To: Design
Subject: Revolving live centre, Morse 3

Lathe shops turning heavy shafts need a revolving live centre that carries the free end of the work, with its point turning along with the work. Plan for 4,000 a year.

**Fit.** The shank enters a DIN 228 form A Morse 3 quill: 23.825 mm at the gauge line, narrowing 0.0502 mm per mm, with its end 81 mm behind that line. The tailstock screw ejects it by pushing on that end. The point runs in 60° DIN 332 centre holes.

**Room.** The turning tool works close to the end of the shaft. Stay within 26 mm diameter at 25 mm behind the apex, and within 33 mm at 40 mm. Nothing may exceed 60 mm diameter, stand more than 130 mm out of the quill, or bring the mass above 1.4 kg.

**Duty.** Work is held between centres, so the point carries half its weight, plus a 500 N side cut:

- 550 kg up to 100 rpm, with 4,000 N tailstock thrust
- 140 kg at 1,000 rpm, with 2,000 N
- 50 kg at 4,500 rpm, with 1,000 N

We want a nominal bearing life of 1,500 hours at each. A crane may also lower the whole 550 kg onto the point at rest, without damage. Point runout is 0.01 mm at most, measured from the shank. Coolant and chips hit the front constantly.

**Service.** A customer's toolroom must be able to renew the wearing parts with hand tools and pullers, and regrind the point.

**Our shop.** We make lathe tooling. We can take on one new set of shaped dies for this product. Assembly has no time for measuring parts and grinding them to suit each other.

The designer's answer:

**What the weight does behind the point**

I start with the side load, taken halfway along the 60° cone, 8 mm behind the apex. Running, it is 550 × 9.81 / 2 + 500 = 3,200 N. With the whole shaft lowered onto the point it is 5,400 N. The load hangs in front of every bearing, so the front bearing carries more than the point does.

The tool room fixes how far back that bearing sits. A 60° cone carried on to full diameter would be 28.9 mm across at 25 mm behind the apex, over the limit of 26. I stop it at 18.5 mm diameter and continue with a 32° cone, which gives 23.6 mm there. It ends in a 30 mm cylinder, and the cap starts 44.5 mm behind the apex.

For the front bearing I first consider two rows of deep-groove balls. The largest I can get into a 60 mm head are about 25 × 52, with roughly 7.8 kN static rating each. The pair's 15.6 kN against a front load of 11.7 kN is a factor of 1.3, and I want 1.5 because a crane sets work down with a bump. A tapered roller bearing 32905, only 25 × 42 × 12, is rated at about 21 kN static and 16 kN dynamic. It gives 1.8.

That 11.7 kN depends on where the second support goes. The rollers' load centre falls 70 mm behind the apex. A needle bearing directly behind the thrust bearing would sit at about 101 mm, so the rollers would see (101 − 8) / (101 − 70) = 3.0 times the point load. That is 16.2 kN and a factor of 1.3. I put the needles inside the shank instead, at 123 mm, just within the quill. The rollers then take 115 / 53 = 2.17 times the point load and the needles 62 / 53 = 1.17 times. An HN1210 drawn cup, 12 × 16 × 10, leaves at least 3.5 mm of wall around it in the taper. It is rated at about 13.4 kN static against 6.3 kN.

**Where the thrust goes**

One tapered bearing could take the tailstock thrust too, if I turned its large end toward the point. That moves its load centre forward to about 65 mm, so its side load is 3.2 × 115 / 58 = 6.3 kN. Its equivalent load would be 0.4 × 6.3 + 1.88 × 4 = 10.0 kN, and (16 / 10.0)^(10/3) million turns is about 800 hours at 100 rpm. That is about half of what is asked. So the small end faces the point, and a thrust ball bearing 51104 takes the push. The path runs from the spindle's collar through the inner ring, a spacer and the balls to a floor in the body, then through the taper into the quill.

The spacer is a hardened 100Cr6 sleeve, 12.5 mm long. The rollers push their inner ring toward the tail, away from the collar, and without the sleeve only the press fit would hold it.

The spindle is 100Cr6 at 58 to 62 HRC, because it is both the point and the needles' raceway. Behind the 20 mm thrust seat it narrows to 12 mm in a cone of 10° a side with no shoulder. Notches aside, the most stressed section is the front of that 20 mm seat: 6.3 kN × 37.3 mm / 785 mm³ = 300 MPa with the shaft set down.

The body is 42CrMo4 at 45 HRC, yielding at about 1,300 MPa. At the quill mouth it is a tube of 23.8 over 16.5 mm, and 11.7 kN × 44 mm / 1,020 mm³ gives 505 MPa. The neck in front has a 5 mm fillet, where I estimate about 650 MPa with the notch counted.

**Closing the stack without shims**

Bearing widths vary: about ±0.2 mm for the rollers, +0.02/−0.25 for the thrust bearing. A cap bolted to a shoulder would need a shim ground for each centre. I use a screwed cap, M44 × 1, whose core just passes the 42 mm bearing. Its nose pushes the outer ring, which slides in its seat and meets no shoulder behind. One pull on the spanner preloads rollers and balls in series, and thread lock keeps it set. The flange stands 0.6 mm off the body, and the width scatter moves that seam between 0.15 and 0.82 mm, so the cap always reaches the bearing first. I expect about 600 N of preload from 4 N m above the running torque, an estimate still to be tested.

The cap also does the sealing. A 0.4 mm gap round the nose holds back chips. Behind it a 30 × 38 × 5 lip seal stops coolant. At 4,500 rpm the lip slides at 7.1 m/s, so it is FKM. An O-ring in the thread relief is squeezed by a fifth and closes the seam. Behind the seal, a 34 mm flange on the spindle keeps it captive if the press fit ever slips.

The rear of the shank is open for grease and for a drift, and an M12 plug closes it. The plug's 6 mm head brings the end to 81 mm behind the gauge line. The tailstock screw pushes that head, which bears on the body, and the plug ends 45 mm short of the spindle's tail.

**Making it**

The one die set goes to the body. From 55 mm bar, the neck and shank alone would cost 1.3 kg of chips apiece, about 5 tonnes a year. It is drop-forged lying flat, turned, hardened and ground. The forging suits the 7 mm shoulder radius and the neck fillet. Two 60° seats, one in the chamber floor and one at the rear end, carry it while the taper is ground. The bores step down from the mouth, so both bearing seats and the floor can be ground while it is held by that taper.

The head is 54 mm, narrowing to 48 at the mouth. A plain 60 mm cylinder would add about 0.25 kg and miss the mass limit.

Spindle, cap, plug and spacer are turned from bar. The spindle is hardened through and ground, with undercuts for the wheel at flange and collar. Cap and plug are blackened C45. Bearings and seals are catalogue items.

Assembly runs from the front:

1. Press the needle cup in with a mandrel that stops on the chamber floor, then lay in the thrust bearing.
2. Hang the outer ring over the spindle, press on the inner ring, add the spacer and slide the group home.
3. Fit seal and O-ring to the cap and draw it up while turning the spindle.
4. Top up the grease, fit the plug and run in.
5. Hold the centre by its taper and grind the point in its own bearings. This takes most of the bearings' own runout out of the point.

**Against the memo**

- **Quill, ejection and centre holes:** met, by the standard taper, the plug head at 81 mm and the 60° tip.
- **Tool room:** met, with 23.6 mm at 25 mm (limit 26) and 30 mm at 40 mm (limit 33).
- **Envelope:** met, with 54 mm diameter (limit 60), 114 mm out of the quill (limit 130) and 1.23 kg (limit 1.4).
- **Shaft lowered on the point:** to be tested. The static factors are 1.8 and 2.1 with the bearings in line, but the neck bends and tilts them, which loads the roller ends. The neck fillet stress is also an estimate. That stress and the pressure at the roller ends must be worked out before release.
- **Life:** missed at 550 kg. The needles reach (8 / 3.74)^(10/3) million turns, or 2,100 hours at 100 rpm. The thrust balls, with the rollers' wedge force added to the 4 kN, reach (12.7 / 5.85)^3 million, or 1,700 hours. That ignores tilt. I estimate the rollers run 6 to 7 minutes of arc out of line under the heaviest work, against a usual 4. With the 500 N cut, I count the target as met only up to about 250 kg; heavier work shortens their life, so the load chart stops at 250 kg. The two lighter duties are met, with tilt under 3 minutes. The thrust balls are the first to wear out there: with the larger of wedge force and preload added, they carry 2.7 kN at 140 kg, for 1,760 hours, and 1.6 kN at 50 kg, for 1,850. Before release the spindle must be thickened between its bearings, with roller and thrust bearings of larger bore to suit, until the life worked out with tilt included reaches 1,500 hours at 550 kg. That will use up some of the 0.17 kg left under the mass limit. The model still has the thinner spindle and the smaller-bore bearings.
- **4,500 rpm:** not shown yet. The seal is chosen for it, but the catalogue speed limits of the greased bearings, above all the thrust bearing, must be checked against it. Heat is to be tested; I expect roughly 50 W of drag, mostly from the seal.
- **Runout:** the drawing allows 0.005 mm. To be measured on each assembled centre.
- **Coolant and chips:** to be tested.
- **Service:** met for taking apart; refitting is to be tested, since the new inner ring and needle cup must be pressed home with a sleeve and a mandrel. Cap and plug unscrew, the spindle drifts out, and a claw puller grips the needle cup from the run-out behind it. Pulling the roller bearing scraps it. A worn point can be reground while it turns in its own bearings.
- **Dies and fitting:** met, with one die set and no matched parts.

The price of a Morse 3 shank with a long point is stiffness. I estimate that the point sags about 0.3 mm under the heaviest work, hollow neck included, so the operator must correct for taper. Whether the lathe shops can work with that is still to be asked. Tailstock thrust also eases the rollers' preload, so what is left of it at 4,000 N has to be calculated, and shake under full thrust belongs on the test list.

design.py (build123d, millimetres) builds the pieces and their assembly, and ends with product, the parts list, where each made piece names the folder of its shop programs. Its other words: bodies: what moves as one, the first standing still; joins: how the copies of a body hold; joints: a tree, each at 0 in the pose drawn; order: each copy with the way it comes from, and how far; show: about six seconds of the product at work; stands: false if it is held, hung or bolted down; mounted: what a wall, door or bench holds; part_of: the larger machine; yearly: how many are made in a year; spec: the ratings, loads, sizes and flows of such a product; tolerances: datums, sizes and fits that matter, by piece.

FILE: design.py
"""MT3 revolving live centre. Each piece is built along its own z, which runs from point to tail."""
from math import radians, tan

from build123d import *


# Bought units: bore, outside, width
ROLLER_BORE, ROLLER_D, ROLLER_W = 25, 42, 12  # tapered roller bearing 32905, small end toward the point
CUP_W, CUP_BORE, CUP_ANGLE = 9, 35.5, 12  # its outer ring
SMALL_RIB_D, LARGE_RIB_D, RIB_W = 30, 33, 1  # its inner ring
THRUST_BORE, THRUST_D, THRUST_W = 20, 35, 10  # thrust ball bearing 51104
WASHER_T, WASHER_PLAY = 3, 1  # its washers
MID_BORE, MID_D, NEEDLE_W = 12, 16, 10  # full-complement needle bearing HN1210
SEAL_D, SEAL_W, SEAL_WALL = 38, 5, 1  # lip seal 30 x 38 x 5
SEAL_TIGHT = 0.2  # interference of its lip and of its rubber jacket
O_RING_BORE, CORD_D = 42, 1.5
RING_TIGHT, CUP_TIGHT = 0.012, 0.02  # interference of the inner ring (m5) and the needle cup (N6)
EDGE = 0.3  # broken edges

# Body: z = 0 at its mouth
HEAD_D, HEAD_L, SHOULDER_R = 54, 51, 7
MOUTH_D, HEAD_CONE_L = 48, 20
NECK_D, NECK_L, NECK_R = 23.5, 6, 5
GAUGE_D, GAUGE_L, SHANK_L, TAPER = 23.825, 81, 86, 0.0502  # Morse 3, DIN 228 form A
END_CHAMFER_L, END_CHAMFER_H = 1, 0.6
GLAND_D, GLAND_L, GLAND_ANGLE = 45, 2.5, 60  # squeezes the O-ring by a fifth
CAP_THREAD, CAP_PITCH, SPIGOT_L = 44, 1, 9  # M44 x 1
RELIEF_W, BODY_RELIEF_D = 2, 44.2  # thread relief
ROLLER_Z, SEAT_END_Z = 9.5, 24  # the outer ring slides in its seat and meets no shoulder
CHAMBER_D, FLOOR_Z = 35.5, 44  # the housing washer centres itself on the balls
FUNNEL_D = 19.5  # clears the conical tail
MID_WAY_D, MID_Z = 16.5, 66  # the needle cup passes freely to its seat, just inside the quill
RUN_OUT_D, RUN_OUT_L = 16.3, 3  # behind the cup, for the wheel and for a puller's claws
PLUG_THREAD, PLUG_PITCH, PLUG_CORE_D, TAPPED_L = 12, 1.75, 10.2, 20  # M12
SINK_D, SINK_L = 13, 3.5  # keeps that thread off the centre seat, as in DIN 332 form D
HEAD_CENTRE_D, TAIL_CENTRE_D = 22, 15  # 60 degree seats on which the taper is ground

# Spindle: z = 0 at the apex of its point
TIP_ANGLE, TIP_D = 60, 18.5  # for DIN 332 centre holes
TIP_LAND_D = 0.6  # the wheel leaves a land at the apex
NOSE_ANGLE, NOSE_D, POINT_OUT = 32, 30, 44.5
FLANGE_D, FLANGE_T = 34, 2  # keeps the spindle captive behind seal and cap
COLLAR_D, COLLAR_L = 29, 2.5  # bears on the inner ring, clear of the roller cage
UNDERCUT_W, UNDERCUT_H, UNDERCUT_R = 2.5, 0.3, 0.6  # DIN 509 form E
JOURNAL_L, BLEND_R = 18.5, 5
RAMP_ANGLE, LEAD_ANGLE, TAIL_ANGLE = 30, 15, 10  # steps, lead-ins and the conical tail
OVERRUN = 1  # of journal and seat past the needle bearing
CENTRE_D, CENTRE_PILOT_D, CENTRE_L = 5.3, 2.5, 5  # centre hole DIN 332 A 2.5 in the tail

# Front cap: z = 0 at its face
CAP_D, CAP_OUT, CAP_R = 47.5, 7.5, 3
CAP_GAP = 0.6  # a seam: the cap sets the preload, even on the narrowest bearings
GROOVE_Z, GROOVE_W, GROOVE_H = 3, 0.8, 0.5
CAP_BORE, CAP_RELIEF_D, POCKET_L = 30.8, 42.6, 10.5
STEP_D, STEP_L = 44.6, 1  # keeps the O-ring past the body's lead-in
CLAMP_D, CLAMP_L = 41, 1  # follows the outer ring into its seat
PIN_HOLE_D, PIN_HOLE_L, PIN_CIRCLE = 3, 3.5, 37  # for a pin spanner

# Rear plug: z = 0 under its head
PLUG_D, PLUG_HEAD_L, PLUG_R = 17.5, 6, 2
PLUG_L, PLUG_RELIEF_D, PLUG_RELIEF_W = 14, 9.5, 4
SOCKET_AF, SOCKET_L, PILOT_D, PILOT_L = 6.05, 6, 6.2, 7  # for a key of 6

SPACER_D, SPACER_BORE = 31, 25.2  # a sleeve from the inner ring to the thrust washer
DRILL_ANGLE, CARBIDE_ANGLE = 118, 140


def cone_l(large_d, small_d, half_angle):
    """Length of a cone between two diameters."""
    return (large_d - small_d) / 2 / tan(radians(half_angle))


LEAD_L, RAMP_L = cone_l(2 * EDGE, 0, LEAD_ANGLE), cone_l(2 * EDGE, 0, RAMP_ANGLE)

# Places along the body
SPACER_Z = ROLLER_Z + ROLLER_W
THRUST_Z = FLOOR_Z - THRUST_W
SPACER_T = THRUST_Z - SPACER_Z
FUNNEL_Z = FLOOR_Z + cone_l(HEAD_CENTRE_D, FUNNEL_D, TIP_ANGLE / 2)
WAY_Z = FUNNEL_Z + cone_l(FUNNEL_D, MID_WAY_D, TAIL_ANGLE)
MID_SEAT_D = MID_D - CUP_TIGHT
WAY_END_Z = MID_Z - cone_l(MID_WAY_D, MID_SEAT_D, LEAD_ANGLE)
RUN_OUT_Z = MID_Z + NEEDLE_W + OVERRUN
BORE_END_Z = RUN_OUT_Z + RUN_OUT_L + cone_l(RUN_OUT_D, 0, CARBIDE_ANGLE / 2)
NEEDLE_SEAT = [(MID_WAY_D, WAY_END_Z), (MID_SEAT_D, MID_Z), (MID_SEAT_D, RUN_OUT_Z),
               (RUN_OUT_D, RUN_OUT_Z + cone_l(RUN_OUT_D, MID_SEAT_D, LEAD_ANGLE)), (RUN_OUT_D, RUN_OUT_Z + RUN_OUT_L)]
TAPER_Z = HEAD_L + NECK_L
GAUGE_Z = TAPER_Z + SHANK_L - GAUGE_L
BODY_L = TAPER_Z + SHANK_L - PLUG_HEAD_L
TAPER_END_Z = BODY_L - END_CHAMFER_L

# Places along the spindle
TIP_LAND_Z = cone_l(TIP_LAND_D, 0, TIP_ANGLE / 2)
TIP_Z = cone_l(TIP_D, 0, TIP_ANGLE / 2)
NOSE_Z = TIP_Z + cone_l(NOSE_D, TIP_D, NOSE_ANGLE / 2)
MOUTH_Z = POINT_OUT + CAP_OUT
COLLAR_Z = MOUTH_Z + ROLLER_Z
FLANGE_END_Z = COLLAR_Z - COLLAR_L
FLANGE_Z = FLANGE_END_Z - FLANGE_T
JOURNAL_D = ROLLER_BORE + RING_TIGHT
JOURNAL_END_Z = COLLAR_Z + JOURNAL_L
WASHER_SEAT_Z = JOURNAL_END_Z + cone_l(JOURNAL_D, THRUST_BORE, RAMP_ANGLE)
MID_JOURNAL_Z = MOUTH_Z + MID_Z - OVERRUN
WASHER_SEAT_END_Z = MID_JOURNAL_Z - cone_l(THRUST_BORE, MID_BORE, TAIL_ANGLE)
TAIL_Z = MOUTH_Z + RUN_OUT_Z + LEAD_L

# Places along the cap
CAP_L = CAP_OUT - CAP_GAP
CAP_RELIEF_Z = CAP_L + STEP_L
CAP_END_Z = COLLAR_Z - POINT_OUT
AXIS_H = HEAD_D / 2


def taper_d(z):
    """Diameter of the Morse taper at a place on the body."""
    return GAUGE_D - TAPER * (z - GAUGE_Z)


NECK_END_Z = TAPER_Z - cone_l(taper_d(TAPER_Z), NECK_D, RAMP_ANGLE)


def half_section(*corners):
    """The sketch of a turned shape, from corners (diameter, z) or (diameter, z, fillet radius)."""
    with BuildSketch(Plane.XZ, mode=Mode.PRIVATE) as section:
        with BuildLine():
            Polyline([(d / 2, z) for d, z, *_ in corners], close=True)
        make_face()
        for d, z, *radius in corners:
            if radius:
                fillet(section.vertices().sort_by_distance((d / 2, z, 0))[0], *radius)
    return section.sketch


def undercut(d, z, side):
    """Corners from a diameter into the undercut at a shoulder further along z; side is 1 in a bore, -1 on a shaft."""
    root_d = d + 2 * side * UNDERCUT_H
    return [(d, z - UNDERCUT_W), (root_d, z - UNDERCUT_W + LEAD_L), (root_d, z, UNDERCUT_R)]


def ring_section(bore, d, start, end):
    return half_section((bore, start), (d, start), (d, end), (bore, end))


def rim(part, d, z):
    """The circular edge of a diameter at a place."""
    return part.edges().filter_by(GeomType.CIRCLE).filter_by(Plane.XY).sort_by_distance((0, d / 2, z))[0]


def make_body():
    with BuildPart() as body:
        # head, neck and Morse taper
        revolve(half_section(
            (0, 0), (MOUTH_D, 0), (HEAD_D, HEAD_CONE_L), (HEAD_D, HEAD_L, SHOULDER_R),
            (NECK_D, HEAD_L, NECK_R), (NECK_D, NECK_END_Z), (taper_d(TAPER_Z), TAPER_Z),
            (taper_d(TAPER_END_Z), TAPER_END_Z), (taper_d(TAPER_END_Z) - 2 * END_CHAMFER_H, BODY_L),
            (0, BODY_L)).faces(), Axis.Z)
        # O-ring gland, cap thread, its relief, bearing seat and thrust chamber
        revolve(half_section(
            (0, 0), (GLAND_D + 2 * EDGE, 0), (GLAND_D, RAMP_L), (GLAND_D, GLAND_L),
            (CAP_THREAD, GLAND_L + cone_l(GLAND_D, CAP_THREAD, GLAND_ANGLE)), (CAP_THREAD, SPIGOT_L - RELIEF_W),
            (BODY_RELIEF_D, SPIGOT_L - RELIEF_W), (BODY_RELIEF_D, SPIGOT_L),
            (ROLLER_D + 2 * EDGE, SPIGOT_L), (ROLLER_D, SPIGOT_L + RAMP_L), *undercut(ROLLER_D, SEAT_END_Z, 1),
            (CHAMBER_D, SEAT_END_Z), *undercut(CHAMBER_D, FLOOR_Z, 1),
            (0, FLOOR_Z)).faces(), Axis.Z, mode=Mode.SUBTRACT)
        # centre seat, funnel, and the needle seat between its lead-in and its run-out
        revolve(half_section(
            (0, FLOOR_Z), (HEAD_CENTRE_D, FLOOR_Z), (FUNNEL_D, FUNNEL_Z), (MID_WAY_D, WAY_Z), *NEEDLE_SEAT,
            (0, BORE_END_Z)).faces(), Axis.Z, mode=Mode.SUBTRACT)
        # plug thread behind the other centre seat
        with Locations((0, 0, BODY_L)):
            CounterBoreHole(PLUG_CORE_D / 2, PLUG_THREAD / 2, TAPPED_L)
            CounterSinkHole(SINK_D / 2, TAIL_CENTRE_D / 2, SINK_L, TIP_ANGLE)
        chamfer(rim(body, MOUTH_D, 0), EDGE)
    return body.part


def drilled(d, depth):
    """A blind hole with the drill's point, from z = 0 toward +z."""
    with BuildPart(mode=Mode.PRIVATE) as hole:
        revolve(half_section((0, 0), (d, 0), (d, depth), (0, depth + cone_l(d, 0, DRILL_ANGLE / 2))).faces(), Axis.Z)
    return hole.part


def make_spindle():
    root_d = JOURNAL_D - 2 * UNDERCUT_H
    with BuildPart() as spindle:
        # point, relief cone and seal land
        revolve(half_section(
            (0, TIP_LAND_Z), (TIP_LAND_D, TIP_LAND_Z), (TIP_D, TIP_Z), (NOSE_D, NOSE_Z),
            # flange and collar
            *undercut(NOSE_D, FLANGE_Z, -1), (FLANGE_D, FLANGE_Z), (FLANGE_D, FLANGE_END_Z),
            (COLLAR_D, FLANGE_END_Z, UNDERCUT_R), (COLLAR_D, COLLAR_Z),
            # front journal, blended into the seat of the thrust washer
            (root_d, COLLAR_Z, UNDERCUT_R), (root_d, COLLAR_Z + UNDERCUT_W - LEAD_L),
            (JOURNAL_D, COLLAR_Z + UNDERCUT_W), (JOURNAL_D, JOURNAL_END_Z),
            (THRUST_BORE, WASHER_SEAT_Z, BLEND_R), (THRUST_BORE, WASHER_SEAT_END_Z),
            # conical tail and needle journal
            (MID_BORE, MID_JOURNAL_Z), (MID_BORE, TAIL_Z - LEAD_L), (MID_BORE - 2 * EDGE, TAIL_Z),
            (0, TAIL_Z)).faces(), Axis.Z)
        chamfer([rim(spindle, FLANGE_D, FLANGE_Z), rim(spindle, FLANGE_D, FLANGE_END_Z)], EDGE)
        # centre hole for turning and grinding
        pilot = drilled(CENTRE_PILOT_D, CENTRE_L)
        with Locations(Plane((0, 0, TAIL_Z), z_dir=(0, 0, -1))):
            add(pilot, mode=Mode.SUBTRACT)
            Cone(CENTRE_D / 2, 0, cone_l(CENTRE_D, 0, TIP_ANGLE / 2),
                 align=(Align.CENTER, Align.CENTER, Align.MIN), mode=Mode.SUBTRACT)
    return spindle.part


def make_front_cap():
    with BuildPart() as cap:
        revolve(half_section(
            (CAP_BORE, 0), (CAP_D, 0, CAP_R), (CAP_D, CAP_L),
            # O-ring groove, thread, and the nose that pushes the outer ring
            (STEP_D, CAP_L), (STEP_D, CAP_RELIEF_Z), (CAP_RELIEF_D, CAP_RELIEF_Z),
            (CAP_RELIEF_D, CAP_RELIEF_Z + RELIEF_W), (CAP_THREAD, CAP_RELIEF_Z + RELIEF_W),
            (CAP_THREAD, CAP_END_Z - CLAMP_L - cone_l(CAP_THREAD, CLAMP_D, 45)),
            (CLAMP_D, CAP_END_Z - CLAMP_L), (CLAMP_D, CAP_END_Z),
            (CAP_BORE, CAP_END_Z)).faces(), Axis.Z)
        # groove round the flange
        revolve(ring_section(CAP_D - 2 * GROOVE_H, CAP_D, GROOVE_Z, GROOVE_Z + GROOVE_W).faces(),
                Axis.Z, mode=Mode.SUBTRACT)
        # seal pocket with its lead-in
        revolve(half_section(
            (0, CAP_END_Z), (SEAL_D + 2 * EDGE, CAP_END_Z), (SEAL_D, CAP_END_Z - LEAD_L),
            (SEAL_D, CAP_END_Z - POCKET_L), (0, CAP_END_Z - POCKET_L)).faces(), Axis.Z, mode=Mode.SUBTRACT)
        chamfer(rim(cap, CAP_BORE, 0), EDGE)
        # spanner holes
        pin_hole = drilled(PIN_HOLE_D, PIN_HOLE_L)
        with PolarLocations(PIN_CIRCLE / 2, 2):
            add(pin_hole, mode=Mode.SUBTRACT)
    return cap.part


def make_rear_plug():
    with BuildPart() as plug:
        revolve(half_section(
            (0, PLUG_HEAD_L), (PLUG_D, PLUG_HEAD_L, PLUG_R), (PLUG_D, 0),
            # threaded shank
            (PLUG_RELIEF_D, 0), (PLUG_RELIEF_D, -PLUG_RELIEF_W), (PLUG_THREAD, -PLUG_RELIEF_W),
            (PLUG_THREAD, cone_l(PLUG_THREAD, PLUG_RELIEF_D, 45) - PLUG_L), (PLUG_RELIEF_D, -PLUG_L),
            (0, -PLUG_L)).faces(), Axis.Z)
        # hexagon socket over its pilot hole
        top = Plane((0, 0, PLUG_HEAD_L), x_dir=(1, 0, 0), z_dir=(0, 0, -1))
        add(top * drilled(PILOT_D, PILOT_L), mode=Mode.SUBTRACT)
        with BuildSketch(top):
            RegularPolygon(SOCKET_AF / 2, 6, major_radius=False)
        extrude(amount=SOCKET_L, mode=Mode.SUBTRACT)
    return plug.part


def ring(bore, d, width):
    """A plain ring with broken outer edges, standing on z = 0."""
    with BuildPart(mode=Mode.PRIVATE) as plain:
        revolve(ring_section(bore, d, 0, width).faces(), Axis.Z)
        chamfer([rim(plain, d, 0), rim(plain, d, width)], EDGE)
    return plain.part


def make_spacer():
    return ring(SPACER_BORE, SPACER_D, SPACER_T)


def raceway(z):
    """A corner on the raceway of the tapered outer ring."""
    return CUP_BORE + 2 * z * tan(radians(CUP_ANGLE)), z


def make_front_bearing_inner_ring():
    with BuildPart() as inner:
        # rollers and cage as one band between the ribs
        revolve(half_section(
            (ROLLER_BORE, 0, EDGE), (SMALL_RIB_D, 0), (SMALL_RIB_D, RIB_W), raceway(RIB_W), raceway(CUP_W),
            (LARGE_RIB_D, CUP_W + RIB_W), (LARGE_RIB_D, ROLLER_W), (ROLLER_BORE, ROLLER_W, EDGE)).faces(), Axis.Z)
    return inner.part


def make_front_bearing_outer_ring():
    with BuildPart() as outer:
        revolve(half_section(raceway(0), (ROLLER_D, 0, EDGE), (ROLLER_D, CUP_W, EDGE), raceway(CUP_W)).faces(), Axis.Z)
    return outer.part


def make_thrust_bearing_shaft_washer():
    return ring(THRUST_BORE, THRUST_D, WASHER_T)


def make_thrust_bearing_housing_washer():
    return ring(THRUST_BORE + WASHER_PLAY, THRUST_D, THRUST_W - WASHER_T)  # with balls and cage


def make_middle_needle_bearing():
    return ring(MID_BORE, MID_D, NEEDLE_W)  # cup and needles as one ring without their play


def make_cap_o_ring():
    with BuildPart() as o_ring:
        Torus((O_RING_BORE + CORD_D) / 2, CORD_D / 2)
    return o_ring.part


def make_lip_seal():
    lip_d, heel_d = NOSE_D - SEAL_TIGHT, NOSE_D + 2 * SEAL_WALL
    jacket_d, case_d = SEAL_D + SEAL_TIGHT, SEAL_D - 2 * SEAL_WALL
    with BuildPart() as seal:
        # case, web and a lip that faces the coolant
        revolve(half_section(
            (case_d, 0), (jacket_d, 0), (jacket_d, SEAL_W), (heel_d, SEAL_W),
            (lip_d, 2 * SEAL_WALL), (lip_d, SEAL_WALL), (heel_d, SEAL_WALL),
            (heel_d + 2 * SEAL_WALL, SEAL_W - SEAL_WALL), (case_d, SEAL_W - SEAL_WALL)).faces(), Axis.Z)
        chamfer(rim(seal, jacket_d, 0), EDGE)
    return seal.part


def on_axis(x):
    """Lays a piece on the centre line, x behind the apex."""
    return Location((x, 0, AXIS_H), (0, 90, 0))


if __name__ == "__main__":
    assembly = Compound(children=[
        on_axis(MOUTH_Z) * make_body(),  # Body-1
        on_axis(0) * make_spindle(),  # Spindle-1
        on_axis(POINT_OUT) * make_front_cap(),  # Front cap-1
        on_axis(MOUTH_Z + BODY_L) * make_rear_plug(),  # Rear plug-1
        on_axis(MOUTH_Z + SPACER_Z) * make_spacer(),  # Spacer-1
        on_axis(COLLAR_Z) * make_front_bearing_inner_ring(),  # Front bearing inner ring-1
        on_axis(COLLAR_Z) * make_front_bearing_outer_ring(),  # Front bearing outer ring-1
        on_axis(MOUTH_Z + THRUST_Z) * make_thrust_bearing_shaft_washer(),  # Thrust bearing shaft washer-1
        on_axis(MOUTH_Z + THRUST_Z + WASHER_T) * make_thrust_bearing_housing_washer(),  # Thrust bearing housing washer-1
        on_axis(MOUTH_Z + MID_Z) * make_middle_needle_bearing(),  # Middle needle bearing-1
        on_axis(COLLAR_Z - POCKET_L) * make_lip_seal(),  # Lip seal-1
        on_axis(POINT_OUT + CAP_RELIEF_Z + RELIEF_W / 2) * make_cap_o_ring(),  # Cap O-ring-1
    ])


def thread(male, d, pitch, start, end):
    return {"male": male, "d": d, "pitch": pitch, "from": [0, 0, start], "to": [0, 0, end]}


def fit(d, z, size, ra, **limits):
    return {"at": [d / 2, 0, z], "size": size, "ra": ra, **limits}


def level(d, z, place, ra):
    return {"at": [d / 2, 0, z], "place": place, "ra": ra}


FRONT, REAR = [-1, 0, 0], [1, 0, 0]
POINT = [TIP_Z / 2, 0, AXIS_H]
POINT_RUNOUT = 0.005  # of the point to the Morse taper
BEARING_STEEL = {"material": "bearing steel 100Cr6", "finish": "steel"}
FRONT_BEARING = {"bought": "tapered roller bearing 32905 P5, 25x42x12", **BEARING_STEEL}
THRUST_BEARING = {"bought": "thrust ball bearing 51104 P5, 20x35x10", **BEARING_STEEL}

product = {
    "name": "MT3 revolving live centre",
    "yearly": 4000,
    "part_of": "lathe",
    "stands": False,
    "mounted": ["Body-1"],  # wedged in the tailstock quill
    "pieces": {
        "Body": {"folder": "body", "material": "alloy steel 42CrMo4", "finish": "ground steel",
                 "threads": [thread(False, CAP_THREAD, CAP_PITCH, GLAND_L, SPIGOT_L - RELIEF_W),
                             thread(False, PLUG_THREAD, PLUG_PITCH, BODY_L - SINK_L, BODY_L - TAPPED_L)]},
        "Spindle": {"folder": "spindle", "material": "bearing steel 100Cr6", "finish": "ground steel"},
        "Front cap": {"folder": "front_cap", "material": "steel C45", "finish": "blackened steel",
                      "threads": [thread(True, CAP_THREAD, CAP_PITCH, CAP_END_Z - CLAMP_L, CAP_RELIEF_Z + RELIEF_W)]},
        "Rear plug": {"folder": "rear_plug", "material": "steel C45", "finish": "blackened steel",
                      "threads": [thread(True, PLUG_THREAD, PLUG_PITCH, -PLUG_L, -PLUG_RELIEF_W)]},
        "Spacer": {"folder": "spacer", "material": "bearing steel 100Cr6", "finish": "ground steel"},
        "Front bearing inner ring": FRONT_BEARING,
        "Front bearing outer ring": FRONT_BEARING,
        "Thrust bearing shaft washer": THRUST_BEARING,
        "Thrust bearing housing washer": THRUST_BEARING,
        "Middle needle bearing": {"bought": "full-complement drawn cup needle roller bearing HN1210, 12x16x10", **BEARING_STEEL},
        "Cap O-ring": {"bought": f"ORING {O_RING_BORE}x{CORD_D}", "material": "rubber NBR", "finish": "black rubber"},
        "Lip seal": {"bought": "radial shaft seal 30x38x5 FKM, with garter spring", "material": "rubber FKM", "finish": "black rubber"},
    },
    "bodies": {
        "housing": ["Body-1"],
        # spacer and shaft washer are slip fits, and turn with the spindle by the preload
        "spindle": ["Spindle-1", "Front bearing inner ring-1", "Spacer-1", "Thrust bearing shaft washer-1"],
    },
    "joins": [
        ["Front bearing inner ring-1", "Spindle-1", "press"],
        ["Middle needle bearing-1", "Body-1", "press"],
        ["Lip seal-1", "Front cap-1", "press"],
        ["Front cap-1", "Body-1", "glue"],  # low-strength thread lock keeps the preload set
    ],
    "joints": [{"name": "spin", "type": "hinge", "on": "housing", "moves": "spindle",
                "at": [COLLAR_Z + ROLLER_W / 2, 0, AXIS_H], "axis": REAR}],
    # the bearings are greased as they go in
    "order": [
        {"put": ["Body-1"]},
        # pressed by a mandrel that the front seat guides and the chamber floor stops: a shoulder would crush its lip
        {"put": ["Middle needle bearing-1"], "from": FRONT, "travel": 85},
        {"put": ["Thrust bearing housing washer-1", "Thrust bearing shaft washer-1"], "from": FRONT, "travel": 55},
        {"group": "rotor", "steps": [
            {"put": ["Spindle-1"]},
            {"put": ["Front bearing inner ring-1", "Front bearing outer ring-1"], "from": REAR, "travel": 80},
            {"put": ["Spacer-1"], "from": REAR, "travel": 70}]},
        {"put": ["@rotor"], "from": FRONT, "travel": 90},
        {"group": "cap", "steps": [
            {"put": ["Front cap-1"]},
            {"put": ["Lip seal-1"], "from": REAR, "travel": 15},
            {"put": ["Cap O-ring-1"], "from": REAR, "travel": 15}]},
        # Screwed in to 4 N m over its running torque while the spindle is turned: this preloads rollers and thrust
        # balls in series with about 600 N, whatever their widths. A straight move
        {"put": ["@cap"], "from": FRONT, "travel": 65},
        # seated to 5 N m with low-strength sealant, so that a hand key frees it; a straight move
        {"put": ["Rear plug-1"], "from": REAR, "travel": 25,
         "then": "run in; hold by the Morse taper and grind the point in its own bearings (the Spindle's last grind)"},
    ],
    "show": [{"move": {"spin": 360}, "seconds": 2}, {"move": {"spin": 2160}, "seconds": 4, "steady": True}],
    "tolerances": {
        "Body": {"general": "ISO 2768-mK", "datums": [[GAUGE_D / 2, 0, GAUGE_Z], [MOUTH_D / 2 - 2 * EDGE, 0, 0]], "features": [
            # cone angle AT5; the ring gauge stands within 0.4 of the gauge line and bears on 80%
            fit(GAUGE_D, GAUGE_Z, [0, 0.02], 0.4, angle=[0, 0.0045]),
            fit(ROLLER_D, ROLLER_Z + CUP_W / 2, "JS5", 0.4, position=0.01),
            fit(MID_SEAT_D, MID_Z + NEEDLE_W / 2, "H6", 0.8, position=0.01),  # 16 N6
            fit(GLAND_D, GLAND_L / 2, "H10", 1.6),
            level(SPACER_D, FLOOR_Z, 0.03, 0.4)]},
        "Spindle": {"general": "ISO 2768-mK", "datums": [[JOURNAL_D / 2, 0, COLLAR_Z + ROLLER_W], [COLLAR_D / 2 - 1, 0, COLLAR_Z]], "features": [
            # measured on the assembled centre, held by its Morse taper
            {"at": [TIP_D / 4, 0, TIP_Z / 2], "angle": [0, 0.25], "runout": POINT_RUNOUT, "position": POINT_RUNOUT, "ra": 0.4},
            fit(JOURNAL_D, COLLAR_Z + ROLLER_W, [-0.004, 0.005], 0.4),  # 25 m5
            fit(THRUST_BORE, MOUTH_Z + THRUST_Z + WASHER_T, "h6", 0.8, position=0.01),
            fit(MID_BORE, MOUTH_Z + MID_Z + NEEDLE_W / 2, "h5", 0.2, position=0.01),
            fit(NOSE_D, POINT_OUT, "h8", 0.4, position=0.01)]},
        "Spacer": {"general": "ISO 2768-mK", "datums": [[COLLAR_D / 2, 0, 0]], "features": [
            level(COLLAR_D, SPACER_T, 0.005, 0.4), fit(SPACER_BORE, SPACER_T / 2, "JS11", 1.6)]},
        "Front cap": {"general": "ISO 2768-mK", "datums": [[CLAMP_D / 2 - 2 * EDGE, 0, CAP_END_Z]], "features": [
            fit(SEAL_D, CAP_END_Z - POCKET_L / 2, "H8", 1.6), fit(CAP_BORE, CAP_R, "H10", 1.6),
            fit(CAP_RELIEF_D, CAP_RELIEF_Z + RELIEF_W / 2, "h9", 1.6), level(CAP_D - 1, CAP_L, 0.03, 1.6)]},
    },
    "spec": {
        "size": [MOUTH_Z + BODY_L + PLUG_HEAD_L, HEAD_D, HEAD_D], "grams": 1230, "rpm": 5000, "runout": POINT_RUNOUT,
        "mates": [["Body-1", "MT3 shank"]],
        # Work mass by speed; between centres the point carries half. The rollers take 2.2 times the point's load
        # (C 16 kN, C0 21 kN) and the needles 1.2 times (C 8 kN, C0 13.4 kN): a nominal life of 1500 h or more with a
        # 500 N side cut and 4000, 2000 and 1000 N of thrust. At 100 rpm the tilt of the rollers sets the limit.
        "load_chart": [{"rpm": 100, "kg": 250}, {"rpm": 1000, "kg": 160}, {"rpm": 5000, "kg": 60}],
        "loads": [
            # a shaft of 630 kg set down whole on the point, at rest, which the bearings hold 1.5 times over
            {"on": "Spindle-1", "newtons": 6200, "way": [0, 0, -1], "at": POINT},
            {"on": "Spindle-1", "newtons": 5000, "way": REAR, "at": POINT}],  # tailstock thrust
    },
}
